## Background
Bomb disposal teams, and the research groups that work with them, need a remotely driven tracked robot with a manipulator arm. It goes up to a suspicious object, shows it to the operator, lifts it away and maps the place on the same trip. Unit workshops maintain it with hand tools. We expect to build 40 a year.

## Goals
- Lift 15 kg close in, up to 300 mm ahead of the tracks. Reach 600 mm ahead of them with lighter objects.
- Grip objects up to 100 mm wide.
- Keep hold of the load if power fails.
- Drive at 2.5 km/h or more, climb a 25° ramp, and pass over a 25 mm sill between the tracks.
- Work for 3 hours on one set of batteries. Batteries are changed without opening the hull.
- Carry the survey instruments, with the main scanner looking over the folded arm.

## Constraints
- Ready for transport, arm folded and instruments fitted: at most 1,100 mm long, 450 mm wide, 900 mm high and 65 kg.
- Batteries come from the teams' stock: BB-2590 packs, 28.8 V, 290 Wh, 127 x 112 x 62 mm, with the connector in an end face.
- Instruments: main scanner (103 mm across), gas sensor and telescopic camera pole, each on a 1/4-20 thread; small scanner on four M3 screws; satellite antenna on a 5/8-11 thread; a 29 mm square camera.
- A stop button within an attendant's reach must stop the tracks without relying on software.
- Rain and mud are normal.
- Build cost: at most €40,000, without instruments and batteries.
- The maker is a small machine shop. Its tumbling barrel takes pieces up to 300 mm long, and tooling that serves only this robot must pay for itself over 40 machines a year.

# The design

## What the loads ask for
The arm sets the hard cases. I size the three pitch joints for 15 kg at full stretch, though the robot would tip first, so that tipping should set the limit and not a joint. The wrist falls just short of that. For the tracks, the ramp is the steady load. My mass estimate with all instruments is 57 kg, and 57 x 9.81 x sin 25° = 236 N before any belt friction.

For energy I allow a mean of 300 W. The electronics and instruments take 65 W of it. Three hours need 900 Wh; three packs give 870, so there are four.

## Where the packs go
Inside the hull, a pack cannot stand: it is 112 mm tall, and there are 103 mm between floor and lid. Laid flat in two pairs, the packs take 254 mm of floor that the boards and computer need. The robot would grow from about 970 to over 1,200 mm.

So the packs stand inside the track loops, two a side, on aluminium rails. Each sits on a socket at its end face, in a bent carrier with two screw latches. It comes out sideways, and the hull stays shut.

## Tracks and wheels
The wheels stand 500 mm apart. Hinged metal links would mean thousands of small pieces a year. One mould for 80 rubber tracks a year suits the price aim better. An aramid belt inside the rubber carries the pull, and horns along the middle guide it. Between the wheels the track slides on HDPE strips, which saves road wheels and their bearings.

The acetal sprockets are turned and milled, and all four are alike. Each aluminium hub runs on two 6004 bearings on a fixed steel spindle. The drive shaft passes through the front spindle and carries torque only. A 200 W gearmotor with brake gives 13.6 N m a side. At the pitch radius of 74.3 mm that is 183 N, or 366 N for both tracks. The idler spindles slide 5 mm either way to set the tension.

Two hand-set struts with rollers behind the tracks are there to catch the robot if it rears up on a ramp. Whether their friction clamps bear that load is still to be worked out.

## An arm that folds over itself
Two links of nearly equal length, 280 and 284 mm, fold so that the wrist lies above the shoulder. The turret turns endlessly on a crossed-roller bearing, which takes the arm's overturning moment in 13 mm of height. Toward the rear, though, an outstretched arm would meet the pole and the mast. The controller is to stop it short of both, and of the antenna and gas sensor on the deck: within 45° of straight back, it keeps the whole arm, with the leads that loop behind the elbow, within 300 mm of the turret's axis. The nearest of them, the antenna, starts at 355 mm. Only while the arm folds or unfolds, with the turret straight ahead, may those leads reach further: folded, they stand out to about 350 mm.

The shoulder motor hangs inside the turret spindle, where it takes no room beside the arm. Its brake dips through the floor into a cap. That costs 8.5 mm of ground clearance, which I accept.

## The joint gearboxes
A worm alone could drive the shoulder. To keep the thrust of this design at 160 N m, its wheel would have to be about 139 mm across, too large for a compact joint. I put a planetary stage of 3.5:1 after the worm. The wheel then sees 160 / 3.5 / 0.9 = 51 N m, and at its 22 mm radius the worm's thrust is 2.3 kN. Six planets share the load on hardened pins, which are held at both ends in shoulder and elbow, and at one end in the wrist.

| Joint | Needed with 15 kg at full reach | Rated |
|---|---|---|
| Shoulder | 15 x 9.81 x 0.813 = 120, plus about 32 for the arm: 152 N m | 160 N m |
| Elbow | 15 x 9.81 x 0.533 = 78, plus about 11: 89 N m | 110 N m |
| Wrist | 15 x 9.81 x 0.248 = 36.5, plus about 2: 38.5 N m | 39 N m |

The shoulder motor gives 5.8 N m x 22 x 0.4 x 3.5 x 0.9 = 161 N m. The elbow could have a smaller gearbox, but it uses the shoulder's gears, shafts and bearings. That costs mass and saves a third set of parts, and the price aim decides it.

At the shoulder, two 8 mm dowels, 30 mm apart, tie the driven cheek to the upper arm. At the 180 N m peak each takes 6 kN, or 119 MPa in shear.

The turret needs torque mainly on a slope. With 15 kg at full reach on a 10° side slope it needs under 30 N m, and has 50. A clutch protects it from side knocks.

## Wrist roll and gripper
The roll motor lies beside a hollow spindle, and the gripper motor lies inside it, which keeps the hand short. One worm drives both finger wheels. Paired links keep the fingers parallel, and they open to 117 mm. Each crank gets 8 N m; on a 52 mm link that is 154 N at the pad. The worm, with a lead angle of 4.8°, should hold the grip without power. Spring-applied brakes are there to hold shoulder, elbow, wrist and roll.

## Making forty a year
Hull walls, floor, side frames and cheeks are laser-cut 7075 aluminium. Gear cases and the two arm links are milled from 6061. Shafts and joint hubs are turned steel. Gears are hobbed or broached in the planetary stages, and the throated bronze worm wheels are bought. Cable covers and wheel guards are nylon powder prints, since no mould would pay.

The floor, hull sides, lid, side frames and lower rails are longer than 300 mm and miss the tumbling barrel, so they get a milled chamfer of 0.3 mm. Motors, bearings, slip rings, encoders and connectors are bought.

## Instruments
The mast stands on a foot bolted to the rear wall, clear of the lid. The folded arm's camera hood tops out at 453 mm, so the main scanner starts at 495 mm. The small scanner, camera and stop button share the mast. Gas sensor, antenna and pole stand on a perforated deck, where they can be moved.

## Wiring and the stop circuit
Arm wires pass a slip ring in the turret, then cross each pitch joint through its hollow shaft, so at the joints they twist and do not loop. The arm's supply cable runs outside the hull from a rear plug to the turret plate. It can be unplugged at the rear, but it is exposed, and needs a guard that isn't in the model yet.

The stop button has two contacts. Either one drops a motor relay and a brake relay, so the track brakes close without software.

## Assembly and service
The hull is bolted up first, then struts, tracks and boards. The arm is built on the bench and lowered in whole. Socket panel, lid, deck, mast and packs follow. With a rear wheel's disc off, a key reaches the idler's clamping screws through the wheel. If the arm dies while folded, mast, mast socket and deck must come off before the lid slides out.

## Check against the brief
- **15 kg at 300 mm ahead of the tracks:** missed with the hand level, where the wrist can need about 39.5 N m and is rated 39. Shoulder and elbow carry it, and I estimate that it holds to about 350 mm; to be tested. About 9 kg would tip the robot at full reach. The controller bars reaching further at 80% of tipping.
- **Reach:** met, about 690 mm ahead at ground level with the fingers open.
- **Grip width:** met, 117 mm. A smooth 15 kg object needs a friction coefficient of 0.48 at the pads; to be tested. Rain can take the pads below that, so a safe grip on 15 kg in the wet is missed. Gripper motor, worm and finger wheels must be sized for twice the force, which needs 0.24, to be tested with wet and muddy pads. A stronger motor will not fit the roll spindle's 19.5 mm bore, so spindle and bearings must grow with it; that may add weight at the wrist.
- **Hold without power:** not shown yet for the arm's pitch joints and roll. Their brakes sit on the motors, where the shoulder's has to hold 152 / (3.5 x 22 x 40) = 0.05 N m even if nothing rubs; the brakes' torques must be specified. The clutches that the pitch joints still need will sit between brake and load, so the hold is to be tested again with them. Turret and grip rely on their worms alone, so their hold under vibration is to be tested.
- **Speed:** met, 630°/s at 74.3 mm is 2.9 km/h.
- **Ramp:** to be tested. The rated 366 N leaves 130 N above the 236 N, enough for a friction coefficient of 0.26 between track and wear strips. The motors' peak of 36 N m a side covers more, but only for a short time; if the strips drag harder, the gearmotors need more rated torque. Grip on the ground, at least tan 25° = 0.47, is open too.
- **Sill:** met, 29.5 mm under the motor cap.
- **Three hours:** to be tested. 1,160 Wh allows a mean of 387 W.
- **Battery change:** met, two latches free each pack, and it comes out sideways with the hull shut.
- **Instruments:** met. All have their mountings, and the main scanner looks over the folded arm, though the pole, 15 mm thick at that height and 171 mm away, hides 5° from it. Behind it, the mast's side plates and sensor hub hide about 50° more.
- **Size:** met, about 970 mm long with the struts level, 408 wide and 781 high.
- **Mass:** met on paper. The specified mass is 51.7 kg, but my estimate with instruments is 57 kg of the 65 allowed; to be weighed with the heavier parts.
- **Stop:** met by the circuit, to be proved on a ramp. The button is within reach, 441 mm up on the mast's left side.
- **Rain and mud:** to be tested. Pitch joints and wheels have lip seals, and the lid and the forearm's cover have gaskets.
- **Cost:** not costed. The shared gearbox, the single track mould and the cut plates serve it. Before release, parts and shop hours must be added up against the €40,000, and the mould's price against what it saves on 80 tracks a year.

The wrist has no margin at its rating: an object 27 mm thick sits 6.5 mm further out than the table assumes, and needs about 39.5 N m. The shoulder has only about 5%. At the wrist, 0.565 m out, 1.3 kg more would use up its last 7 N m, so its load must be added up again with the heavier parts. The wrist needs stronger gears, rated far enough above 39.5 N m to carry the heavier gripper too; they may widen the joint. Shoulder, elbow and wrist have no clutch, so a hard knock goes into the gears. Each needs a slipping clutch, set above its peak torque and below what the gears bear; the room for it has to be worked out. Play in their square and hexagon seats adds about 1° of backlash at shoulder and elbow, and about 2° at the wrist, by my estimate; to be measured.

The model that follows still lacks the greater grip force, the stronger wrist gears, the three clutches and the supply cable's guard, and they hold up its release. The controller's limit toward the rear isn't in the model either, and must be in before the arm first swings.

design.py (build123d, millimetres) builds the pieces and their assembly, and ends with product, the parts list, where each made piece names the folder of its shop programs. Its other words: bodies: what moves as one, the first standing still; joins: how the copies of a body hold; joints: a tree, each at 0 in the pose drawn; loops: pins that close a linkage; couples: gears, screws, belts and cables; rolls: how it runs on the floor; cables: drawn only; order: each copy with the way it comes from, and how far; show: about six seconds of the product at work; along: threaded on before the wire is fixed; yearly: how many are made in a year; spec: the ratings, loads, sizes and flows of such a product; drives: what moves each axis; tools: tool points with their payload; harnesses: wires and cables with their ends, holds and runs, cut to length; tolerances: datums, sizes and fits that matter, by piece. Part 1 of 6:

FILE: design.py
"""Tracked bomb-disposal robot with a folding five-axis arm, a lidar mast and a camera pole. The gripper end, +x, is the front."""

from contextlib import contextmanager
from math import acos, atan2, cos, degrees, hypot, pi, radians, sin, sqrt, tan
from types import SimpleNamespace as Sizes

from build123d import *


X, Y, Z = Vector(1, 0, 0), Vector(0, 1, 0), Vector(0, 0, 1)


def polar(r, angle):
    return r * cos(radians(angle)), r * sin(radians(angle))


def ring(r, count, z, start=0):
    return [(*polar(r, start + 360 * k / count), z) for k in range(count)]


def grid(xs, ys, zs):
    xs, ys, zs = (v if isinstance(v, (tuple, list)) else [v] for v in (xs, ys, zs))
    return [(x, y, z) for x in xs for y in ys for z in zs]


def both(half, middle=0):
    return middle - half, middle + half


# ---------------------------------------------------------------- sizes

PITCH = {2: 0.4, 2.5: 0.45, 3: 0.5, 4: 0.7, 5: 0.8, 6: 1.0, 8: 1.25}
CLEAR = {2: 2.4, 2.5: 2.9, 3: 3.4, 4: 4.5, 5: 5.5, 6: 6.6, 8: 9.0}
CAP_HEAD = {2: 3.8, 2.5: 4.5, 3: 5.5, 4: 7.0, 5: 8.5, 6: 10.0, 8: 13.0}
TRIPOD_THREAD, TRIPOD_STUD = (6.35, 1.27), (-12, 7)  # 1/4-20 UNC x 3/4
SURVEY_THREAD = (15.875, 2.309)  # 5/8-11 UNC
SMA_THREAD = (6.35, 0.706)  # 1/4-36 UNS
LEAD_IN = 0.5
EDGE_BREAK = 0.3  # on the open edges of plates that are too long for the tumbler
PLAY = 0.06  # spigots and pilots, on the diameter
BOND = 0.15  # plugs that are bonded into drawn tubes
TIGHT = 0.01  # bearing journals, k5, and seats that turn, M7
SLIDE = 0.01  # journals that go into their bearings by hand, g6
DOWEL_SLIP = 0.03  # oversize reamer for the blind holes that slip over a pair of dowels
# Screws are A4-80, set in thread-locking compound, which also seals the tapped holes through the hull.
# The bolted seams of hull and arm are bedded in liquid gasket

# Hull
HULL_REAR, HULL_FRONT, HULL_HALF, WALL = -292, 300, 126, 10
BELLY, FLOOR_TOP, WALL_TOP, LID_UNDER, HULL_TOP = 38, 43, 145, 146, 150
INSIDE_HALF, WALL_MID = HULL_HALF - WALL, HULL_HALF - WALL / 2
END_X = (HULL_REAR + WALL / 2, HULL_FRONT - WALL / 2)
END_SCREW_Z, END_DOWEL_Z = (62, 124), 93
FLOOR_SCREW_X, END_EDGE_Y = (-262, -160, -56, 56, 160, 270), (-88, 88)
LID_REAR, LID_FRONT, PANEL_FRONT, PLATE_REAR, PLATE_UNDER = -232, 128, -220, 116, 140  # the lid lies between the socket panel and the turret plate
PANEL_SCREW_X, LID_SCREW_X, PLATE_SCREW_X = (-268, -240), (90,), (145, 210, 275)
BELLY_HOLE, BELLY_CAP, BELLY_SCREW_R = 48, (84, 4.5, 8.5), 35  # the shoulder motor's brake dips through the floor
# Sockets in the hull's top: diameter and pitch of the mounting thread and of the coupling, and the hexagon
M23_SOCKET, M12_SOCKET, TNC_SOCKET = Sizes(mount=(20, 1.5), coupling=(23, 1.0), across=25), Sizes(mount=(16, 1.5), coupling=(12, 1.0), across=19), Sizes(mount=(12.7, 0.907), coupling=(11.11, 0.907), across=16)
ARM_GLAND = Sizes(mount=(16, 1.5), across=20)
TOP_PORTS = {"arm": ((-264, -92), M23_SOCKET), "mast": ((-266, 38), M23_SOCKET), "antenna": ((-250, -24), TNC_SOCKET), "radio": ((-250, 88), TNC_SOCKET),
             "near": ((98, -90), M12_SOCKET), "far": ((143, 92), ARM_GLAND)}
PANEL_PORTS = ("arm", "mast", "antenna", "radio")
POWER_SWITCH = (16, 80)  # y and z in the rear wall
GASKET_T, GASKET_STOP = 1.5, (4.2, 6.5, LID_UNDER - WALL_TOP)
DECK_MID, DECK_HALF, DECK_UNDER, DECK_TOP, DECK_PITCH = -97, 126, 168, 172, 12.5
DECK_SCREW_X = (DECK_MID - 112, DECK_MID, DECK_MID + 112)

# Tracks and wheels; a wheel's z runs outward from the hull side
WHEELBASE, AXLE_Z = 500, 98
SPROCKET_TEETH, TRACK_TEETH, TEETH_A_CLEAT, FIRST_CLEAT = 21, 66, 3, 45
TRACK_PITCH = 2 * WHEELBASE / (TRACK_TEETH - SPROCKET_TEETH)
PITCH_R = SPROCKET_TEETH * TRACK_PITCH / (2 * pi)
LAND_R, BACK_R, TOOTH_R, TRACK_WIDTH = 72, 77, 5, 59
CLEAT_HIGH, CLEAT_ROOT, CLEAT_TIP, CLEAT_TIP_WIDTH = AXLE_Z - BACK_R, 10, 6, 45
SPROCKET_IN, TEETH_IN, WHEEL_FACE, DISC_R, DISC_T = 8.5, 11.5, 72, 74, 3
TRACK_Y = HULL_HALF + (TEETH_IN + WHEEL_FACE) / 2
DISC_SCREW_R, HUB_SCREW_R, FLANGE_SCREW_R, SHAFT_SCREW_R, SPINDLE_SCREW_R = 58, 35, 30, 14, 25
WHEEL_BEARING, WHEEL_BEARING_Z = (20, 42, 12), (22, 42)  # 6004
TENSION_TRAVEL, JACK_X, JACK_T, JACK_SCREWS = 5, -301, 8, [(-6, 9), (6, 9)]
IDLER_FLANGE, IDLER_FLAT, IDLER_SCREW_R, KEY_HOLE = 83, 28, 34, 10
IDLER_SCREWS, KEY_HOLES = ([polar(IDLER_SCREW_R, first + a) for a in (0, 60, 180, 240)] for first in (60, 15))
HORN_R, HORN_WIDTH, HORN_PLAY = 63, 10, 0.5  # guide horns along the track's middle
DISC_RING_R, ENGRAVED = 64, (0.6, 0.3)
CORD_T, CORD_WIDTH, CORD_PEG = 1, 55, 4

# Side pods; y runs inward, from the hull side
POD_X, FRAME_HALF, FRAME_T = -6, 164, 10
RAIL_HALF, RAIL_OUT, RAIL_Z = 162, -76, (37, 45)
PACK_X, PACK_HALF, PACK_OUT, PACK_HIGH, BAY_TOP = both(78.5), 63.5, -72, 112, 158  # BB-2590 case, 127 x 112 x 62
PACK_Z = RAIL_Z[1] + PACK_HIGH / 2
PACK_WELL, PACK_WELL_AT = (25, 10), ((PACK_OUT - FRAME_T) / 2, PACK_Z - 27)  # its six-pole connector, in an end face
STEM_AT, STEM_D = (152, 114), 12  # where the socket's leads enter the hull
CARRIER_T, CARRIER_PLAY, CARRIER_Z, CARRIER_LEG, CARRIER_LIP = 1.5, 0.3, (46, 156), 125, 16
CARRIER_IN = PACK_OUT - 2 * GASKET_T / 3
LATCH_X, LATCH_Z, LATCH_THREAD = both(73), 138, 10
GUSSET_X, GUSSET_T, GUSSET_SCREW_Z, GUSSET_SCREW_Y = (-154, 0, 154), 8, 84, -46
FRAME_SCREWS = [(x, z) for x in (-120, -36, 36, 120) for z in (66, 122)]
RAIL_SCREW_X, STRIP_SCREWS = (-135, -45, 45, 135), [(x, y) for x in (-115, 115) for y in (-24, -60)]
SLIDER_SCREW_X, SLIDER_SCREW_Y, STRIP_BEVEL = both(25), -6, 1.5

# Rear struts
TUBE_X, TUBE_Z, TUBE_D, TUBE_WALL = -316, 124, 30, 3
STRUT_Y, STRUT_T, STRUT_LENGTH, STRUT_DROOP, STRUT_HUB_R, STRUT_CLAMP = 105, 10, 110, 32, 23, 26
ROLLER_D, ROLLER_T = 42, 11
TUBE_DOWEL_X = both(8.5)

# Arm: axes, and the angles at which it is drawn
TURRET_X, SHOULDER_Z, SHOULDER_LIFT = 220, 209, 7
UPPER_LENGTH, ELBOW_OFFSET, FOREARM_LIFT = 280, 16, 8.5
FOREARM_LENGTH, WRIST_OFFSET, HAND_LIFT = 284, 23, 15
LINK_BEVEL, ACCESS, ELBOW_CAP_TURN = 2.5, 6, 45

# Gearboxes: a worm stage, then a planetary stage. y along the joint's axis, the worm along x below it, the motor toward +x
SUN_TEETH, PLANET_TEETH, PLANETS = 24, 18, 6
RING_TEETH = SUN_TEETH + 2 * PLANET_TEETH
PLANETARY_RATIO = 1 + RING_TEETH / SUN_TEETH
BIG = Sizes(module=2, teeth=22, worm_d=24, centres=34, face=16, wheel_y=0,
            planet_module=0.8, planet_face=16, pin=(8, 30), carrier=(50, 8.5), washer=0, ring_corner=20, quill=(12, 32, 10), quill_bore=8.5, bush=(14, 15),
            half=48, square=30, corner=10, chamber=55, cap_screw=24, spigot=7.5, bearing=(20, 37, 9), seal=(24, 32, 4), hexagon=17, way=11, circlip=(16, 15.2, 2.2, 3.7),
            cheek=8, hub=(43, 4), hub_screws=(4, 17), hub_dowel=(4, 12), sensor=(36, 6, 21.5, 2.5),
            worm_bearing=(15, 32, 9), shim=22, far=-26, mount=39, thread=14, flange=(22.5, 6, 7.5), flange_screws=(4, 17.5),
            motor=Sizes(d=42, length=130, gearhead=43, brake=16, pilot=24, screw=4, screw_r=17.5, shaft=8, key=(2, 5)))
SMALL = Sizes(module=1.5, teeth=20, worm_d=18, centres=24, face=11, wheel_y=5,
              planet_module=0.6, planet_face=7, pin=(6, 12), carrier=(34, 5), washer=0.5, ring_corner=16, quill=(8, 22, 7), quill_bore=5.5, bush=(10, 10),
              half=33, square=23, corner=7, chamber=41.5, cap_screw=18, spigot=3.5, bearing=(12, 24, 6), seal=(15, 21, 3), hexagon=10.5, way=6.5, circlip=(10, 9.6, 1.8, 3.3),
              cheek=6, hub=(29, 3), hub_screws=(3, 11.2), hub_dowel=(3, 8), sensor=(24, 5, 15, 2),
              worm_bearing=(12, 24, 6), shim=17, far=-20, mount=34, thread=11, flange=(17.5, 5, 3.5), flange_screws=(3, 14),
              motor=Sizes(d=32, length=100, gearhead=28, brake=14, pilot=17, screw=3, screw_r=13, shaft=6, key=(2, 4)))
SLEW = Sizes(**{**vars(BIG), "teeth": 45, "centres": 57, "face": 18, "far": -43, "mount": 50, "motor": Sizes(**{**vars(BIG.motor), "length": 90, "gearhead": 46, "brake": 0})})
SHIM_T, END_PLAY, RUNNING_PLAY, KEEL_R = 0.5, 0.1, 0.04, 12
PLATE_D, PLATE_BORE, PLATE_T, PLATE_BEVEL = 48, 21.5, 5.5, 2  # the carrier plate of shoulder and elbow, bevelled past the worm
POST_D, PLANET_ROOM, PLANET_WINDOW = (36, 45.5), 16.6, 14  # its posts stand between the planets, inside the ring gear's teeth
POST_SCREW, POST_SCREW_R, POST_SCREW_SUNK = (2.5, 12), 20.65, 3
RING_GAP = 0.5  # between the ring gear and the rims of carrier and plate
PIN_FIT = 0.01  # the planet pins, m6, are so much over size; their holes, and those that hold the gripper's pins, are reamed as much under
CAP_T, CHEEK_GAP, SEAL_GAP, BACKLASH = 6, 0.5, 0.5, 0.08  # backlash in modules
RETAINER_T, RETAINER_STEP = 1, 1.5
RING_PLAY, HEXAGON_UNDER, HEXAGON_OVER = 0.08, 0.03, 0.02  # across flats: the ring gear in its seat, the joint shaft, the drive hub
RING_FLAT_BAND, SHAFT_FLAT_BAND, HUB_FLAT_BAND = 0.02, 0.015, 0.01  # each of their flats is held to plus or minus this
CIRCLIP_T, CIRCLIP_GROOVE, SHAFT_TIP = 1, 1.1, 2.8  # DIN 471; a circlip's sizes are shaft, groove, width and lug

UPPER_ARM = Pos(TURRET_X + BIG.centres, 0, SHOULDER_Z) * Rot(0, SHOULDER_LIFT, 0)
ELBOW_CASE = UPPER_ARM * Pos(-UPPER_LENGTH, 0, ELBOW_OFFSET)
FOREARM = Pos(ELBOW_CASE.position) * Rot(0, -FOREARM_LIFT, 0)
WRIST_CASE = FOREARM * Pos(FOREARM_LENGTH, 0, WRIST_OFFSET) * Rot(0, 180, 0)
HAND = Pos(WRIST_CASE.position) * Rot(0, -HAND_LIFT, 0)
SHOULDER_CASE = Pos(UPPER_ARM.position) * Rot(0, 90, 0)

# Turret
TABLE_TOP, TABLE_UNDER, TURRET_R = SHOULDER_Z - BIG.mount, 161, 65
SLEW_BEARING, SLEW_BEARING_Z, SLEW_WORM_Z, SLEW_AZIMUTH = (70, 100, 13), 144, 117, 140
TURRET_SCREW_R, SPINDLE_FOOT, CLAMP_GAP = 57, 62, 0.3
SLIP_RING, ROTOR_COLLAR = (65, 80, 126), 7  # bore, rotor and stator
SLEW_CASE_OUT, SLEW_CASE_END = 83.5, -52
SLEW_CASE_SCREWS = [(-44, -77), (0, -77), (34, -77)]
SLEW_CASE_DOWELS, SLIP_RING_SCREW = [(-28, -77), (17, -77)], (22, -76)
TURRET_SPRING, TURRET_NUT = (70.5, 84, 3.5), (70, 85, 8, 2.0)
TABLE_SCREWS = [(y, z) for half, z in ((24, 19), (43, -19), (43, -50)) for y in both(half)]

# Upper arm; x runs forward, from the shoulder axis
UPPER_HALF, UPPER_TOP, UPPER_RIM, UPPER_ROOM = 42, 24, -21, 34
UPPER_REAR, UPPER_BRIDGE = BIG.mount - UPPER_LENGTH, (-76, -61)
UPPER_CHEEK_SCREWS, UPPER_CHEEK_DOWELS = ([(sum(UPPER_BRIDGE) / 2, z) for z in both(half, 1)] for half in (5, 15))
CHEEK_DOWEL = (8, 24)
ELBOW_SCREWS = [(y, z) for y in both(29) for z in (-16, 16)]
PAN_SCREWS = grid((-215, -175, -135), both(38), UPPER_RIM)
PAN_HALF, PAN_FRONT, PAN_BOTTOM, COVER_T = 28, -95, -43, 3
UPPER_PORT, ELBOW_WAY = (-96, 0), (-30, 1)

# Forearm; x runs forward, from the elbow axis
FORE_HALF, FORE_Z, FORE_ROOM, FORE_BRIDGE = 37, (2, 43), 29, (44, 60)
FORE_FRONT = FOREARM_LENGTH - SMALL.mount
FORE_CHEEK_SCREWS, FORE_CHEEK_DOWELS = ([(sum(FORE_BRIDGE) / 2, z) for z in both(half, sum(FORE_Z) / 2)] for half in (5, 14))
WRIST_SCREWS, WRIST_WAY = [(-19.5, 14), (-19.5, 38), (0, 14), (19.5, 14)], (-20, 26)
FORE_COVER_SCREWS = grid((85, 160, 230), both(33), FORE_Z[1])
BOX_HALF, BOX_TOP, BOX_FRONT, HUMP_TOP = 29, 84, 182, 70
COVER_FLUTE_X, COVER_RIB = (50, 59, 68, 77), 2
SEAL_T, SEAL_SQUEEZED = 1, 0.8  # the cover's two rubber gaskets
COVER_RIM = FORE_Z[1] + SEAL_SQUEEZED
RIDGE_HALF, COLLAR_T, MOUTH_HALF = 14.5, 10, 24
FORE_PORT, FORE_BOARD, FORE_RIB_TOP, VIDEO_EXIT = (82, 30), 105, 10, (-28.5, 79.5, 0)
CAMERA_AT, HOOD_R, HOOD_T, HOOD_HALF, HOOD_SKIRT = (83, 0, 423), 28, 1.5, 83, 26
CAMERA_SCREWS, BRACKET_SCREWS = [(8, -19), (20, -19)], grid((134, 162), 0, BOX_TOP)
HOOD_PEAK, CAMERA_GLAND = (30, 22), (212, -BOX_HALF, 56)
VIDEO_SCREWS, VIDEO_PORT_Z = grid(FORE_BRIDGE[0], both(18), 72), 70
VIDEO_SUPPLY, VIDEO_OUTLET = (2, 51, 80), (36, 51, 106)
CAMERA_LEAD_Z, FORE_TIE_X, UPPER_TIE_X = 62, (108, 119, 171), -122
WIRE_BUSH, LINK_PORT, WEEP, COVER_GAP, YOKE_FILLET = 9, 14, 2, 0.3, 5.5

# Wrist and gripper; x runs along the hand, from the wrist axis
ROLL_REAR, ROLL_PLATE, ROLL_HIGH, NOSE_R = 46, (84, 117), 20, 24
ROLL_HALF = SMALL.half + CAP_T + CHEEK_GAP  # this one has its motor beside the spindle
ROLL_MOTOR_X, ROLL_RING_X, ROLL_POCKET = 114, 87, 25.2  # faces of the motor and the slip ring
ROLL_MODULE, ROLL_TEETH, ROLL_GEAR_X = 0.8, (17, 47), (118.5, 125.5)
ROLL_FLAT, ROLL_NUT, ROLL_PRELOAD = 11.5, (25, 32, 4, 1.0), 0.02
ROLL_CENTRES = ROLL_MODULE * sum(ROLL_TEETH) / 2
ROLL_BEARING, ROLL_BEARING_X, NOSE_STEP = (25, 37, 7), (126.5, 135), 128  # 71805
ROLL_CHEEK_SCREWS = [(x, z) for x in (54, 76) for z in both(16.5)]
ROLL_CHEEK_DOWELS = [(65, z) for z in both(16.5)]
NOSE_SCREWS, ROLL_PORT = [(y, z) for y in both(27) for z in both(16.5)], (60, 0)
HOUSING_DOWELS, NOSE_DOWELS = [(side * 9, side * 16.5) for side in (-1, 1)], [(27, z) for z in both(9)]
NOSE_TIE_X = (133.5, 138)
TOOL_FLANGE, GRIPPER_FRONT, GRIPPER_HALF, GRIPPER_HIGH = (142.5, 147), 197.5, 46, 20
GRIPPER_SCREWS = [(y, z) for y in both(10) for z in both(14.5)]
GRIP, GRIP_MOTOR_X = Sizes(module=1, teeth=36, worm_d=12, centres=24, face=8, thread=7, journal=5 - RUNNING_PLAY), (100, 162)
PIVOT_X, PIVOT_Y, GUIDE_OFFSET = 176, GRIP.centres, (-5, 15)
GUARD_R, GUARD_HALF, GUARD_ROOM, GRIP_BOSS = 21.2, 5.3, (19.9, 4.2), 6.8
LINK_LENGTH, LINK_T, LINK_DOWEL, LINK_DRAWN, LINK_SHUT, LINK_OPEN = 52, 4, 13, 37.5, -15, 60
LINK_Z = GUARD_HALF + END_PLAY
FINGER_LENGTH, JAW_START, JAW_HALF, PAD_FACE, PAD_T = 42, 6, 12, -10.5, 2
JAW_HEEL, JAW_BACK, FINGER_BACK, JAW_SCREW_X = 10.5, 2, 7, (22, 37)
VEE_X, VEE_HALF, VEE_SLOPE = 26.5, 15, 20
WHEEL_PHASE, GRIP_SET_SCREW, GRIP_BEARING_X = -2.5, 155, 11.5
GRIP_SHOULDER_X, GRIP_BUSH_X, THRUST_PLATE_T = 8.4, (15.5, 16.5), 0.8  # from the pivots

# Mast, from its own axis; deck fittings stand on the deck's hole pattern
MAST_AT, MAST_D, MAST_Z, SOCKET_Z = (-312, 78), 25, (160, 478), (HULL_TOP, 226)
SOCKET_D, MAST_FOOT_SCREWS = 37, grid(8, both(11), 95)
MAST_HALF, MAST_PLATE_T, MAST_BAR_X, MAST_CLAMP_Z, MAST_CLAMP_T = 53, 4, -34, (320, 460), 15
SOCKET_SCREW_Z, MAST_PINCH = (185, 215), 24
LIDAR_Z, BRIDGE_Z, BRIDGE_SCREWS, SCANNER_X = 495, (570, 580), [(-60, 575), (-50.5, 575)], -12
MAST_CAMERA = (-39, -78, 441)
CRADLE_SCREWS, HUB_BOX_SCREWS = [(-47, 410), (-33, 410)], [(-56, 512), (-56, 556)]
STOP_AT, STOP_BOX, STOP_SCREWS = (-10, 441), (36, 26), [(-12, v) for v in both(8)]  # on the far side plate, clear of tracks and deck
MAST_TIE_Z = 300
ANTENNA_AT, ANTENNA_BRACKET_T, ANTENNA_SCREWS = (MAST_BAR_X - 8, 0, 484), 3, [(y, MAST_CLAMP_Z[1] + MAST_CLAMP_T / 2) for y in both(9)]
POLE_AT, SENSOR_AT, GNSS_AT = [(DECK_MID + DECK_PITCH * i, DECK_PITCH * j) for i, j in ((-5, 0), (-5, 6), (-6, -7))]
STAND_HIGH, POST_HIGH, POLE_PIVOT = 48, 36, 698

# Electronics on the floor: middle, and outside size
BUS_VOLTS = 28.8
MAIN_BOARD, TRACK_BOARD, ARM_BOARD, HAND_BOARD = (120, 200), (100, 72), (116, 64), (78, 54)
BOARD_EDGE, BOARD_CORNER, BOARD_T, SPACER, SHORT_SPACER = 4, 3, 1.6, 6, 3
MAIN_AT, TRACK_AT, ARM_AT = (-100, 0), (2, 0), (85, 0)
COMPUTER_AT, COMPUTER = (-225, -50), (90, 110, 42)
RADIO_AT, RADIO = (-225, 62), (80, 80, 26)
RESISTOR_AT, RESISTOR = (-2, 86), (60, 50, 12)
COMPUTER_SOCKETS = {"supply": (-28, 33, 13, 6.5), "link": (-8, 33, 14, 13.5), "antenna": (12, 35, 9, 9), "network": (32, 33, 14, 13.5)}
RADIO_SOCKETS = {"supply": (19, 17, 18, 6.5), "link": (-1, 17, 14, 13.5), "antenna": (-21, 17, 9, 9)}


# ---------------------------------------------------------------- features

FEATURES = []  # the holes and turned profiles of the piece that is being built


def outline(points):
    """A polygon; a third number rounds that corner."""
    with BuildSketch(mode=Mode.PRIVATE) as sketch:
        flat = [p[:2] for p in points]
        turning = sum(a[0] * b[1] - a[1] * b[0] for a, b in zip(flat, flat[1:] + flat[:1]))
        Polygon(*(flat if turning > 0 else flat[::-1]), align=None)
        for u, v, *radius in points:
            if radius and radius[0]:
                fillet(sketch.vertices().sort_by_distance((u, v, 0))[0], radius[0])
    return sketch.sketch


def rect(u, v, r=0):
    return outline([(u[0], v[0], r), (u[1], v[0], r), (u[1], v[1], r), (u[0], v[1], r)])


def disc(d, *centres):
    with BuildSketch(mode=Mode.PRIVATE) as sketch:
        with Locations(*(centres or [(0, 0)])):
            Circle(d / 2)
    return sketch.sketch


def wrap(*circles):
    """The outline of a band round circles (u, v, radius), listed anticlockwise."""
    pairs = list(zip(circles, circles[1:] + circles[:1]))
    normals = [degrees(atan2(b[1] - a[1], b[0] - a[0]) - acos((a[2] - b[2]) / hypot(b[0] - a[0], b[1] - a[1]))) for a, b in pairs]
    on = lambda c, angle: Vector(c[:2]) + Vector(polar(c[2], angle))
    with BuildSketch(mode=Mode.PRIVATE) as sketch:
        with BuildLine():
            for k, (a, b) in enumerate(pairs):
                before, after = normals[k - 1], normals[k]
                ThreePointArc(on(a, before), on(a, before + (after - before) % 360 / 2), on(a, after))
                Line(on(a, after), on(b, after))
        make_face()
    return sketch.sketch


def hexagon(across):
    return outline([polar(across / sqrt(3), 60 * k) for k in range(6)])


def pad(sketch, axis, span, mode=Mode.ADD):
    """Extrudes a sketch, drawn in (y, z), (x, z) or (x, y), over a span of the third axis."""
    low, high = sorted(span)
    plane = {"x": Plane.YZ.offset(low), "y": Plane.XZ.offset(-high), "z": Plane.XY.offset(low)}[axis]
    extrude(plane * sketch, amount=high - low, dir=plane.z_dir, mode=mode)


def cut(sketch, axis, span):
    pad(sketch, axis, span, Mode.SUBTRACT)


def seat(point, out):
    """The place of something whose z points out of a face."""
    return Plane(origin=point, z_dir=out).location


def revolved(profile):
    points = [(d / 2, 0, z) for k, (d, z) in enumerate(profile) if (d, z) != profile[k - 1]]
    return Solid.revolve(Face(Wire.make_polygon(points)), 360, Axis.Z)


def turned(outside, inside=()):
    """Revolves (diameter, z) points about z; both lists rise in z."""
    FEATURES.append(Sizes(kind="turned", outside=list(outside), inside=list(inside)))
    add(revolved(list(outside) + (list(inside)[::-1] or [(0, outside[-1][1]), (0, outside[0][1])])))


def steps(start, *lengths, ends=(LEAD_IN, LEAD_IN)):
    """A stepped profile from z = start through (diameter, z of its end), with chamfered ends."""
    points = []
    for d, z in lengths:
        points += [(d, points[-1][1] if points else start), (d, z)]
    (d0, z0), (d1, z1) = points[0], points[-1]
    first = [(d0 - 2 * ends[0], z0), (d0, z0 + abs(ends[0]))] if ends[0] else [(d0, z0)]
    last = [(d1, z1 - abs(ends[1])), (d1 - 2 * ends[1], z1)] if ends[1] else [(d1, z1)]
    return first + points[1:-1] + last


def bores(start, *lengths, ends=(LEAD_IN, LEAD_IN)):
    return steps(start, *lengths, ends=(-ends[0], -ends[1]))


def groove(d, span, outside):
    """A lathe groove down to the diameter d."""
    FEATURES.append(Sizes(kind="groove", d=d, span=span, outside=outside))
    cut(disc(outside + 1) - disc(d), "z", span)


def sink(points, out, profile, **words):
    """Cuts a hole of (diameter, depth) points at each point of a face that looks along out."""
    tool = revolved([(0, 0), *((d, -depth) for d, depth in profile)])
    add([seat(p, out) * tool for p in points], mode=Mode.SUBTRACT)
    FEATURES.extend(Sizes(at=Vector(p), out=Vector(out), **words) for p in points)


def drill(points, out, d, through):
    sink(points, out, [(d, 0), (d, through), (0, through)], kind="drill", d=d, depth=through, through=True)


def clearance(points, out, screw, through, sunk=False, bored=0):
    """A screw's hole, countersunk for ISO 10642 or counterbored for ISO 4762."""
    d, head = CLEAR[screw], 2.24 * screw if sunk else CAP_HEAD[screw] + 1 if bored else 0
    mouth = [(head, 0), (d, (head - d) / 2)] if sunk else [(head, 0), (head, bored), (d, bored)] if bored else [(d, 0)]
    sink(points, out, [*mouth, (d, through), (0, through)], kind="drill", d=d, depth=through, through=True, sunk=sunk and head, bored=bored and (head, bored))


def tap(points, out, d, depth=0, through=0, pitch=0):
    pitch = pitch or PITCH[d]
    core, drilled = round(d - pitch, 2), depth + 2 * pitch
    end = [(d, through), (0, through)] if through else [(d, depth), (core, depth), (core, drilled), (0, drilled + 0.3 * core)]
    sink(points, out, [(d, 0), *end], kind="tap", d=core, size=d, pitch=pitch, length=through or depth, depth=through or drilled, through=bool(through))


def ream(points, out, d, depth=0, through=0):
    core = round(d - (0.2 if d <= 13 else 0.5), 1)
    end = [(d, through), (0, through)] if through else [(d, depth), (0, depth + 0.3 * core)]
    sink(points, out, [(d, 0), *end], kind="ream", d=core, size=d, length=through or depth, depth=through or depth, through=bool(through))


def bore(point, out, d, depth):
    """A bored H7 seat with its lead-in."""
    sink([point], out, [(d + 2 * LEAD_IN, 0), (d, LEAD_IN), (d, depth), (0, depth)], kind="bore", d=d, depth=depth)


def gear_outline(module, teeth, backlash, addendum=1, dedendum=1.25):
    """Involute teeth of 20 degrees, the first on +x."""
    pitch_r = module * teeth / 2
    base, tip, root = pitch_r * cos(radians(20)), pitch_r + addendum * module, pitch_r - dedendum * module
    unrolled = lambda r: tan(acos(base / r)) - acos(base / r)
    half = lambda r: degrees((pi * module / 2 - backlash) / (2 * pitch_r) + unrolled(pitch_r) - unrolled(max(r, base)))
    start, turn = max(base, root), 360 / teeth
    flank, edges = (start, (start + tip) / 2, tip), []
    for k in range(teeth):
        for side in (-1, 1):
            edges.append(Edge.make_three_point_arc(*(polar(r, k * turn + side * half(r)) for r in flank)))
            if root < base:
                edges.append(Edge.make_line(*(polar(r, k * turn + side * half(r)) for r in (root, base))))
        edges.append(Edge.make_three_point_arc(*(polar(tip, k * turn + side * half(tip)) for side in (-1, 0, 1))))
        edges.append(Edge.make_three_point_arc(*(polar(root, k * turn + a) for a in (half(root), turn / 2, turn - half(root)))))
    return Face(Wire(edges))


def throated_section(g, z):
    """The teeth that a hob of the worm's form leaves, at z from the wheel's middle."""
    wheel_r, worm_r, hob_r = g.module * g.teeth / 2, g.worm_d / 2, g.worm_d / 2 + 1.25 * g.module
    root, tip = g.centres - sqrt(hob_r ** 2 - z ** 2), min(g.centres - sqrt((worm_r - g.module) ** 2 - z ** 2), wheel_r + 1.5 * g.module)

    def flank(r, side):
        angles = []
        for roll in range(-40, 41):
            u, v = polar(r, roll)
            if (reach := hypot(g.centres - u, z)) < hob_r + 0.01:
                groove = g.module * (pi / 4 - BACKLASH / 2) + (reach - worm_r) * tan(radians(20))
                angles.append(roll + degrees((side * groove + g.module / 2 * atan2(z, g.centres - u) - v) / wheel_r))
        return r, (min if side > 0 else max)(angles)

    rising, falling = ([flank(root + (tip - root) * k / 5, side) for k in range(6)] for side in (-1, 1))
    turn, edges = 360 / g.teeth, []
    for k in range(g.teeth):
        up, down, following = ([polar(r, tooth * turn + a) for r, a in points] for tooth, points in ((k, rising), (k, falling[::-1]), (k + 1, rising)))
        edges += [Edge.make_spline(up, parameters=list(range(6))), Edge.make_line(up[-1], down[0]), Edge.make_spline(down, parameters=list(range(6))), Edge.make_line(down[-1], following[0])]
    return Pos(0, 0, z) * Wire(edges)


def throated_teeth(g):
    """A wheel about z = 0 that wraps a right-handed single-start worm, and so touches it along a line."""
    return Solid.make_loft([throated_section(g, g.face * k / 6) for k in range(-3, 4)], ruled=True)


def worm_groove(module, worm_d, half_length):
    """Cuts a right-handed groove of 40 degrees, which passes +x at z = 0."""
    lead, root, over = pi * module, worm_d / 2 - 1.25 * module, worm_d / 2 + 1.1 * module
    width = lambda r: lead / 4 + (r - worm_d / 2) * tan(radians(20))
    section = Face(Wire.make_polygon([(root, 0, -width(root)), (over, 0, -width(over)), (over, 0, width(over)), (root, 0, width(root))]))
    one_turn = Solid.sweep(section, Wire([Edge.make_helix(lead, lead, worm_d / 2)]), is_frenet=True)
    turns = int(half_length / lead + 1.5)
    for k in range(-turns, turns):
        add(Pos(0, 0, k * lead) * one_turn, mode=Mode.SUBTRACT)


def corners(size, z, middle=(0, 0)):
    """The four screws of a board or box; the main board has two more, halfway along."""
    rows = both(size[1] / 2 - BOARD_EDGE, middle[1]) + middle[1:] * (size == MAIN_BOARD)
    return grid(both(size[0] / 2 - BOARD_EDGE, middle[0]), rows, z)


def on_x(x, points):
    return [(x, y, z) for y, z in points]


def on_y(y, points):
    return [(x, y, z) for x, z, *_ in points]


def on_z(z, points):
    return [(x, y, z) for x, y, *_ in points]


BOARD_SCREWS = corners(MAIN_BOARD, FLOOR_TOP, MAIN_AT) + corners(TRACK_BOARD[::-1], FLOOR_TOP, TRACK_AT) + corners(ARM_BOARD[::-1], FLOOR_TOP, ARM_AT)
BOX_SCREWS = corners(COMPUTER, FLOOR_TOP, COMPUTER_AT) + corners(RADIO, FLOOR_TOP, RADIO_AT) + corners(RESISTOR, FLOOR_TOP, RESISTOR_AT)
FLOOR_SCREWS = grid(FLOOR_SCREW_X, both(WALL_MID), BELLY) + grid(END_X, END_EDGE_Y, BELLY)
LEDGE_SCREWS = grid((PLATE_REAR + LID_FRONT) / 2, both(106), HULL_TOP)
REAR_WALL_SCREWS, REAR_LID_SCREWS = (grid(x, (-72, 0, 72), HULL_TOP) for x in (END_X[0], (LID_REAR + PANEL_FRONT) / 2))
PANEL_SCREWS = grid(PANEL_SCREW_X, both(WALL_MID), HULL_TOP) + REAR_WALL_SCREWS
BELLY_SCREWS = ring(BELLY_SCREW_R, 4, BELLY - BELLY_CAP[1], 45)
LID_SCREWS = grid(LID_SCREW_X, both(WALL_MID), HULL_TOP) + LEDGE_SCREWS + REAR_LID_SCREWS
DECK_SCREWS = grid(DECK_SCREW_X, both(WALL_MID), DECK_TOP)
MAST_SCREWS = [(x + MAST_AT[0], y + MAST_AT[1], z) for x, y, z in MAST_FOOT_SCREWS]
PLATE_SCREWS = grid(PLATE_SCREW_X, both(WALL_MID), HULL_TOP) + grid(END_X[1], END_EDGE_Y, HULL_TOP)


# ---------------------------------------------------------------- hull

def make_hull_side():
    face, axle = WALL / 2, WHEELBASE / 2
    with BuildPart() as side:
        pad(outline([(HULL_REAR, FLOOR_TOP), (HULL_FRONT, FLOOR_TOP), (HULL_FRONT, PLATE_UNDER), (PLATE_REAR - 0.3, PLATE_UNDER), (PLATE_REAR - 0.3, WALL_TOP),
                     (TUBE_X - 17, WALL_TOP, 17), (TUBE_X - 17, TUBE_Z - 10, 17), (HULL_REAR, 84, 12)]), "y", both(face))
        chamfer(side.faces().filter_by(Axis.Y).edges(), EDGE_BREAK)
        clearance(grid(END_X, face, END_SCREW_Z), Y, 5, WALL)
        ream(grid(END_X, face, END_DOWEL_Z), Y, 4, through=WALL)
        clearance([(TUBE_X, face, TUBE_Z)], Y, 8, WALL)
        ream([(TUBE_X + x, face, TUBE_Z) for x in TUBE_DOWEL_X], Y, 4, through=WALL)
        # Drive spindle and idler spindle
        ream([(axle, face, AXLE_Z)], Y, 24, through=WALL)
        bolts = ring(SPINDLE_SCREW_R, 4, 0, 45)
        clearance([(axle + u, face, AXLE_Z + v) for u, v, _ in bolts], Y, 5, WALL)
        tap([(u - axle, face, AXLE_Z + v) for u, v in IDLER_SCREWS], Y, 6, through=WALL)
        tap([(JACK_X + x, face, AXLE_Z + z) for x, z in JACK_SCREWS], Y, 4, through=WALL)
        tap([(POD_X + x, face, z) for x, z in FRAME_SCREWS], Y, 5, through=WALL)
        drill(grid(both(STEM_AT[0], POD_X), face, STEM_AT[1]), Y, STEM_D + 0.5, WALL)
        tap(grid(FLOOR_SCREW_X, 0, FLOOR_TOP), -Z, 4, 13)
        tap(grid(PANEL_SCREW_X + LID_SCREW_X + DECK_SCREW_X, 0, WALL_TOP), Z, 4, 10)
        tap(grid(PLATE_SCREW_X, 0, PLATE_UNDER), Z, 5, 12)
    return side.part


def hull_end(top):
    pad(rect(both(INSIDE_HALF), (FLOOR_TOP, top)), "x", both(WALL / 2))
    for side in (-1, 1):
        tap(grid(0, side * INSIDE_HALF, END_SCREW_Z), Y * side, 5, 12)
        ream([(0, side * INSIDE_HALF, END_DOWEL_Z)], Y * side, 4, 8)
    tap(grid(0, END_EDGE_Y, FLOOR_TOP), -Z, 4, 13)


def make_hull_rear():
    with BuildPart() as wall:
        hull_end(WALL_TOP)
        tap([(0, y, WALL_TOP) for _, y, _ in REAR_WALL_SCREWS], Z, 4, 10)
        tap([(-WALL / 2, y, z) for _, y, z in MAST_SCREWS], -X, 5, through=WALL)
        tap([(-WALL / 2, *POWER_SWITCH)], -X, 16, through=WALL, pitch=1.0)
    return wall.part


def make_hull_front():
    with BuildPart() as wall:
        hull_end(PLATE_UNDER)
        tap(grid(0, END_EDGE_Y, PLATE_UNDER), Z, 5, 12)
    return wall.part


def make_hull_floor():
    with BuildPart() as floor:
        pad(rect((HULL_REAR, HULL_FRONT), both(HULL_HALF), 2), "z", (BELLY, FLOOR_TOP))
        chamfer(floor.faces().sort_by(Axis.Z)[0].edges(), EDGE_BREAK)
        clearance(FLOOR_SCREWS, -Z, 4, FLOOR_TOP - BELLY, sunk=True)
        tap(BOARD_SCREWS + BOX_SCREWS, Z, 3, through=FLOOR_TOP - BELLY)
        cut(disc(BELLY_HOLE, (TURRET_X, 0)), "z", (BELLY, FLOOR_TOP))
        tap([(TURRET_X + x, y, BELLY) for x, y, _ in BELLY_SCREWS], -Z, 4, through=FLOOR_TOP - BELLY)
    return floor.part


def make_belly_cap():
    """Shuts the floor under the shoulder motor."""
    outside, flange, deep = BELLY_CAP
    foot = BELLY - deep
    with BuildPart() as cap:
        turned([(BELLY_HOLE, foot), (60, BELLY - flange)] + steps(BELLY - flange, (outside, BELLY), ends=(1, 0)),
               [(0, foot), (0, foot + 2)] + bores(foot + 2, (44, BELLY), ends=(0, LEAD_IN)))
        clearance(BELLY_SCREWS, -Z, 4, flange, sunk=True)
    return cap.part


def port_holes(names, thick):
    for at, kind in map(TOP_PORTS.get, names):
        tap([(*at, HULL_TOP)], Z, kind.mount[0], through=thick, pitch=kind.mount[1])


def make_socket_panel():
    """Stays on the hull with its leads when the lid comes off."""
    with BuildPart() as panel:
        pad(rect((HULL_REAR, LID_REAR), both(HULL_HALF), 2), "z", (WALL_TOP, HULL_TOP))
        pad(rect((LID_REAR - 7, PANEL_FRONT), both(INSIDE_HALF - 0.1)), "z", (PLATE_UNDER, WALL_TOP))
        clearance(PANEL_SCREWS, Z, 4, HULL_TOP - WALL_TOP)
        tap(on_z(WALL_TOP, REAR_LID_SCREWS), Z, 4, through=WALL_TOP - PLATE_UNDER)
        port_holes(PANEL_PORTS, HULL_TOP - WALL_TOP)
    return panel.part


def make_lid():
    with BuildPart() as lid:
        pad(rect((LID_REAR + 0.5, LID_FRONT - 0.5), both(HULL_HALF), 2), "z", (LID_UNDER, HULL_TOP))
        chamfer(lid.faces().filter_by(Axis.Z).edges(), EDGE_BREAK)
        cut(disc(CLEAR[4], *on_z(0, LID_SCREWS + DECK_SCREWS)), "z", (LID_UNDER, HULL_TOP))
        port_holes(["near"], HULL_TOP - LID_UNDER)
    return lid.part


def make_lid_gasket():
    """Closed-cell foam, at its free thickness. The lid squeezes it by a third, down onto a stop ring at each screw"""
    free = (WALL_TOP, WALL_TOP + GASKET_T)
    with BuildPart() as gasket:
        pad(rect((LID_REAR + 0.5, LID_FRONT - 0.5), both(HULL_HALF), 2), "z", free)
        cut(rect((PANEL_FRONT, PLATE_REAR), both(INSIDE_HALF), 3), "z", free)
        cut(disc(GASKET_STOP[1], *on_z(0, LID_SCREWS + DECK_SCREWS)), "z", free)
    return gasket.part


def make_deck_rail():
    with BuildPart() as rail:
        pad(rect(both(DECK_HALF, DECK_MID), (HULL_TOP, DECK_UNDER)), "y", both(4))
        clearance(grid(DECK_SCREW_X, 0, DECK_UNDER), Z, 4, DECK_UNDER - HULL_TOP)
    return rail.part


def make_deck():
    pattern = [(DECK_MID + DECK_PITCH * i, DECK_PITCH * j) for i in range(-9, 10) for j in range(-9, 10)]
    with BuildPart() as deck:
        edge = rect(both(DECK_HALF, DECK_MID), both(HULL_HALF), 4).face().outer_wire()
        holes = [Pos(p) * Wire.make_circle(CLEAR[4] / 2) for p in on_z(0, pattern + DECK_SCREWS)]
        pad(Face(edge, holes), "z", (DECK_UNDER, DECK_TOP))
    return deck.part


# ---------------------------------------------------------------- side pods

def make_side_frame():
    with BuildPart() as frame:
        pad(rect(both(FRAME_HALF), (RAIL_Z[0] - 5, BAY_TOP), 4), "y", (-FRAME_T, 0))
        chamfer(frame.faces().filter_by(Axis.Y).edges(), EDGE_BREAK)
        drill(grid(both(STEM_AT[0]), 0, STEM_AT[1]), Y, STEM_D + 0.5, FRAME_T)
        clearance(on_y(-FRAME_T, FRAME_SCREWS), -Y, 5, FRAME_T, sunk=True)
        clearance(grid(RAIL_SCREW_X, 0, sum(RAIL_Z) / 2), Y, 4, FRAME_T, sunk=True)
        clearance(grid(GUSSET_X, 0, GUSSET_SCREW_Z), Y, 4, FRAME_T, sunk=True)
        tap([(x + u, -FRAME_T, LATCH_Z) for x in PACK_X for u in LATCH_X], -Y, 5, through=FRAME_T)
        tap([(x + u, SLIDER_SCREW_Y, BAY_TOP) for x in PACK_X for u in SLIDER_SCREW_X], Z, 3, 10)
    return frame.part


def make_lower_rail():
    thick = RAIL_Z[1] - RAIL_Z[0]
    with BuildPart() as rail:
        pad(outline([(-RAIL_HALF, -FRAME_T), (-RAIL_HALF, RAIL_OUT, 2), (RAIL_HALF, RAIL_OUT, 2), (RAIL_HALF, -FRAME_T)]), "z", RAIL_Z)
        chamfer(rail.faces().filter_by(Axis.Z).edges(), EDGE_BREAK)
        tap(grid(RAIL_SCREW_X, -FRAME_T, sum(RAIL_Z) / 2), Y, 4, 12)
        tap(on_z(RAIL_Z[0], STRIP_SCREWS), -Z, 4, through=thick)
        clearance(grid(GUSSET_X, GUSSET_SCREW_Y, RAIL_Z[0]), -Z, 4, thick, sunk=True)
    return rail.part


def make_gusset():
    with BuildPart() as gusset:
        pad(outline([(-FRAME_T, RAIL_Z[1]), (-62, RAIL_Z[1]), (-62, 68, 3), (-28, 104, 3), (-FRAME_T, 104)]), "x", both(GUSSET_T / 2))
        tap([(0, -FRAME_T, GUSSET_SCREW_Z)], Y, 4, 12)
        tap([(0, GUSSET_SCREW_Y, RAIL_Z[1])], -Z, 4, 14)
    return gusset.part


def horn_way(half):
    """The groove in which the track's horns run."""
    middle, gap = HULL_HALF - TRACK_Y, HORN_WIDTH / 2 + HORN_PLAY
    edge = [(-half, gap + 3), (12 - half, gap), (half - 12, gap), (half, gap + 3)]
    return outline([(x, middle - y) for x, y in edge] + [(x, middle + y) for x, y in edge[::-1]])


def make_wear_strip():
    under, top = AXLE_Z - LAND_R + TOOTH_R, RAIL_Z[0]
    with BuildPart() as strip:
        pad(rect(both(RAIL_HALF), (RAIL_OUT, -FRAME_T - 1), 4), "z", (under, top))
        cut(horn_way(RAIL_HALF), "z", (under, AXLE_Z - HORN_R + HORN_PLAY))
        chamfer(strip.edges().group_by(Axis.Z)[0], STRIP_BEVEL)
        clearance(on_z(under, STRIP_SCREWS), -Z, 4, top - under, sunk=True)
    return strip.part


def make_top_slider():
    top = AXLE_Z + LAND_R - TOOTH_R
    with BuildPart() as slider:
        pad(rect(both(PACK_HALF), (RAIL_OUT, -0.3), 4), "z", (BAY_TOP, top))
        cut(horn_way(PACK_HALF), "z", (AXLE_Z + HORN_R - HORN_PLAY, top))
        chamfer(slider.edges().group_by(Axis.Z)[-1], STRIP_BEVEL)
        clearance(grid(SLIDER_SCREW_X, SLIDER_SCREW_Y, top), Z, 3, top - BAY_TOP, sunk=True)
    return slider.part

def make_pack_carrier():
    """Wraps the pack: it holds it to the side frame, and on its socket."""
    def hat(by):
        inner, outer = CARRIER_T + by, 2 * CARRIER_T - by
        leg, foot = PACK_HALF + CARRIER_PLAY + by, -FRAME_T - by
        half = [(leg, CARRIER_IN - by, inner), (leg, foot, outer), (PACK_X[1] - 0.5, foot), (PACK_X[1] - 0.5, 0)]
        return outline(half + [(-x, *rest) for x, *rest in half[::-1]])

    with BuildPart() as carrier:
        pad(hat(CARRIER_T) - hat(0), "z", CARRIER_Z)
        cut(rect((CARRIER_IN - CARRIER_T + CARRIER_LIP, 0), (0, CARRIER_LEG), 4), "x", both(PACK_X[1]))
        clearance(grid(LATCH_X, -FRAME_T, LATCH_Z), Y, 5, CARRIER_T)
    return carrier.part


def make_pack_pad():
    """Foam, drawn free."""
    with BuildPart() as foam:
        pad(rect(both(50), both(20, PACK_Z), 4), "y", (CARRIER_IN, CARRIER_IN + GASKET_T))
    return foam.part


def make_pack_latch():
    with BuildPart() as latch:
        turned(steps(-LATCH_THREAD, (5, 0), (9, 46)))
        cut(rect(both(1), both(6)), "z", (43.5, 46))
    return latch.part


# ---------------------------------------------------------------- wheels and tracks

SPINDLE = [(64, 6), (25, WHEEL_BEARING_Z[0]), (WHEEL_BEARING[0], 61)]  # flange, seal land, bearing seat with M20x1 at its end


def make_drive_spindle():
    """Its spigot passes through the hull side, and centres the gearmotor"""
    with BuildPart() as spindle:
        turned(steps(-WALL - 4, (TRACK_PILOT - PLAY, 0.5 - WALL), (24 - PLAY, 0), *SPINDLE), bores(-WALL - 4, (13, 61)))
        clearance(ring(SPINDLE_SCREW_R, 4, 6, 45), Z, 5, 6)
    return spindle.part


def make_idler_spindle():
    """A screw from behind draws it back to tension the track. With the rear disc off, a key reaches its four clamping screws through the wheel"""
    with BuildPart() as spindle:
        turned(steps(0, (IDLER_FLANGE, JACK_T), *SPINDLE[1:]))
        cut(disc(IDLER_FLANGE + 2) - rect(both(IDLER_FLAT), both(IDLER_FLANGE)), "z", (0, JACK_T))
        for u, v in IDLER_SCREWS:
            cut(wrap(*((x, v, CLEAR[6] / 2) for x in both(TENSION_TRAVEL, u))), "z", (0, JACK_T))
        tap([(-IDLER_FLAT, 0, JACK_T / 2)], -X, 4, 17)
    return spindle.part


def make_jack_block():
    with BuildPart() as block:
        pad(rect(both(12), (-5, 14.5), 2), "z", (0, JACK_T))
        clearance(on_z(JACK_T, JACK_SCREWS), Z, 4, JACK_T, sunk=True)
        clearance([(12, 0, JACK_T / 2)], X, 4, 24)
    return block.part


def make_wheel_spacer():
    """Takes the lock nut's force from one inner ring to the other"""
    start, end = WHEEL_BEARING_Z[0] + WHEEL_BEARING[2], WHEEL_BEARING_Z[1]
    with BuildPart() as spacer:
        turned(steps(start, (26, end), ends=(0.3, 0.3)), bores(start, (WHEEL_BEARING[0] + 0.2, end)))
    return spacer.part


def make_wheel_hub():
    (inner, outer), (_, seat_d, wide) = WHEEL_BEARING_Z, WHEEL_BEARING
    with BuildPart() as hub:
        turned(steps(14, (54 - PLAY, 62), (84, WHEEL_FACE)), bores(14, (seat_d - TIGHT, inner + wide), (36, outer), (seat_d - TIGHT, WHEEL_FACE)))
        clearance(ring(HUB_SCREW_R, 4, WHEEL_FACE, 45), Z, 5, 10, bored=5.5)
        tap(ring(FLANGE_SCREW_R, 4, WHEEL_FACE), Z, 5, through=10)
        drill(on_z(WHEEL_FACE, KEY_HOLES), Z, KEY_HOLE, 10)
    return hub.part


def make_sprocket():
    with BuildPart() as sprocket:
        turned(steps(SPROCKET_IN, (2 * DISC_R, TEETH_IN), (2 * LAND_R, WHEEL_FACE), ends=(LEAD_IN, 0)), bores(SPROCKET_IN, (92, 14), (54, 62), (84.4, WHEEL_FACE)))
        cut(disc(2 * TOOTH_R + 1.5, *ring(LAND_R, SPROCKET_TEETH, 0)), "z", (TEETH_IN + 2, WHEEL_FACE))
        tap(ring(DISC_SCREW_R, 4, WHEEL_FACE), Z, 5, 15)
        tap(ring(HUB_SCREW_R, 4, 62, 45), Z, 5, 18)
        groove(2 * (HORN_R - 2), both(HORN_WIDTH / 2 + HORN_PLAY, TRACK_Y - HULL_HALF), 2 * LAND_R)
        drill(on_z(62, KEY_HOLES), Z, KEY_HOLE, 48)
    return sprocket.part


def make_drive_shaft():
    with BuildPart() as shaft:
        turned(steps(-42, (11.5, -12), (12, 63), (38, WHEEL_FACE)))
        cut(disc(14) - hexagon(10 - PLAY), "z", (-42, -14))
        tap(ring(SHAFT_SCREW_R, 4, WHEEL_FACE), Z, 5, through=9)
        tap([(0, 0, WHEEL_FACE)], Z, 5, 8)
        ream(ring(SHAFT_SCREW_R, 2, WHEEL_FACE, 45), Z, 4, through=9)
    return shaft.part


def make_drive_flange():
    with BuildPart() as flange:
        pad(disc(80), "z", (WHEEL_FACE, WHEEL_FACE + DISC_T))
        cut(disc(4, *ring(40, 30, 0)), "z", (WHEEL_FACE, WHEEL_FACE + DISC_T))
        cut(disc(CLEAR[5], (0, 0), *ring(SHAFT_SCREW_R, 4, 0), *ring(FLANGE_SCREW_R, 4, 0)), "z", (WHEEL_FACE, WHEEL_FACE + DISC_T))
        ream(ring(SHAFT_SCREW_R, 2, WHEEL_FACE + DISC_T, 45), Z, 4, through=DISC_T)  # flush dowels carry the torque
    return flange.part


def make_front_disc():
    with BuildPart() as plate:
        pad(disc(2 * DISC_R), "z", (WHEEL_FACE, WHEEL_FACE + DISC_T))
        cut(disc(86) + disc(CLEAR[5], *ring(DISC_SCREW_R, 4, 0)), "z", (WHEEL_FACE, WHEEL_FACE + DISC_T))
    return plate.part


def make_rear_disc():
    with BuildPart() as plate:
        pad(disc(2 * DISC_R), "z", (WHEEL_FACE, WHEEL_FACE + DISC_T))
        cut(disc(CLEAR[5], (0, 0), *ring(DISC_SCREW_R, 4, 0)), "z", (WHEEL_FACE, WHEEL_FACE + DISC_T))
        cut(disc(2 * DISC_RING_R + ENGRAVED[0]) - disc(2 * DISC_RING_R - ENGRAVED[0]), "z", (WHEEL_FACE + DISC_T - ENGRAVED[1], WHEEL_FACE + DISC_T))
    return plate.part


def make_centre_cap():
    with BuildPart() as cap:
        turned(steps(-11, (5, 0), (29, 2.5), ends=(LEAD_IN, 1)))
    return cap.part


def track_place(s):
    """The place at s along the pitch line, from the top of the rear wheel forward; its origin lies on the line of the axles, and its y points outward."""
    bend = pi * PITCH_R
    half, s = divmod(s % (2 * (WHEELBASE + bend)), WHEELBASE + bend)
    return Rot(0, 0, 180 * half) * Pos(min(s, WHEELBASE) - WHEELBASE / 2, 0) * Rot(0, 0, -degrees(max(s - WHEELBASE, 0) / PITCH_R))


def loop(r):
    return wrap(*((x, 0, r) for x in both(WHEELBASE / 2)))


def make_track_cord():
    """The endless band on the pitch line that carries the track's pull"""
    with BuildPart() as band:
        pad(loop(PITCH_R + CORD_T / 2) - loop(PITCH_R - CORD_T / 2), "z", both(CORD_WIDTH / 2))
    return band.part


def make_track():
    """Lies flat, with its width along z. Slit pegs of the mould hold the cord on the pitch line at every cleat, and leave pockets in both edges."""
    cord = make_track_cord()
    half, root, tip = TRACK_WIDTH / 2, BACK_R - 1, BACK_R + CLEAT_HIGH
    with BuildPart() as cleat:
        pad(outline([(-CLEAT_ROOT / 2, root), (CLEAT_ROOT / 2, root), (CLEAT_TIP / 2, tip), (-CLEAT_TIP / 2, tip)]), "z", both(half))
        for side in (-1, 1):
            cut(outline([(BACK_R + 5, side * half), (tip, side * CLEAT_TIP_WIDTH / 2), (tip, side * half)]), "x", both(CLEAT_ROOT))
    with BuildPart() as tooth:
        pad(disc(2 * TOOTH_R, (0, LAND_R)) - rect(both(TOOTH_R), (LAND_R + 2, BACK_R)), "z", both(half - 2))
        pad(outline([(-6, LAND_R + 1), (-4, HORN_R, 1.5), (4, HORN_R, 1.5), (6, LAND_R + 1)]), "z", both(HORN_WIDTH / 2))
    with BuildPart() as pegs:
        for side in (-1, 1):
            pad(rect(both(CORD_PEG / 2), both(CORD_T + 0.2, PITCH_R)), "z", (side * half, side * (CORD_WIDTH / 2 - 1)))
    places = [track_place(FIRST_CLEAT + k * TRACK_PITCH) for k in range(TRACK_TEETH)]
    with BuildPart() as track:
        pad(loop(BACK_R) - loop(LAND_R), "z", both(half))
        add([place * tooth.part for place in places])
        add([place * cleat.part for place in places[::TEETH_A_CLEAT]])
        add([cord] + [place * pegs.part for place in places[::TEETH_A_CLEAT]], mode=Mode.SUBTRACT)
    return track.part


# ---------------------------------------------------------------- rear struts

def make_cross_tube():
    with BuildPart() as tube:
        pad(disc(TUBE_D) - disc(TUBE_D - 2 * TUBE_WALL), "z", both(INSIDE_HALF - 3))
    return tube.part


def make_tube_plug():
    with BuildPart() as plug:
        turned(steps(-20, (TUBE_D - 2 * TUBE_WALL - BOND, -3), (TUBE_D - 0.4, 0)))
        tap([(0, 0, 0)], Z, 8, through=20, pitch=1.25)
        ream(grid(TUBE_DOWEL_X, 0, 0), Z, 4, 6.5)
    return plug.part


def make_tube_cap():
    with BuildPart() as cap:
        turned(steps(0, (23, 3)), bores(0, (8.5, 3), ends=(0, 0)))
    return cap.part
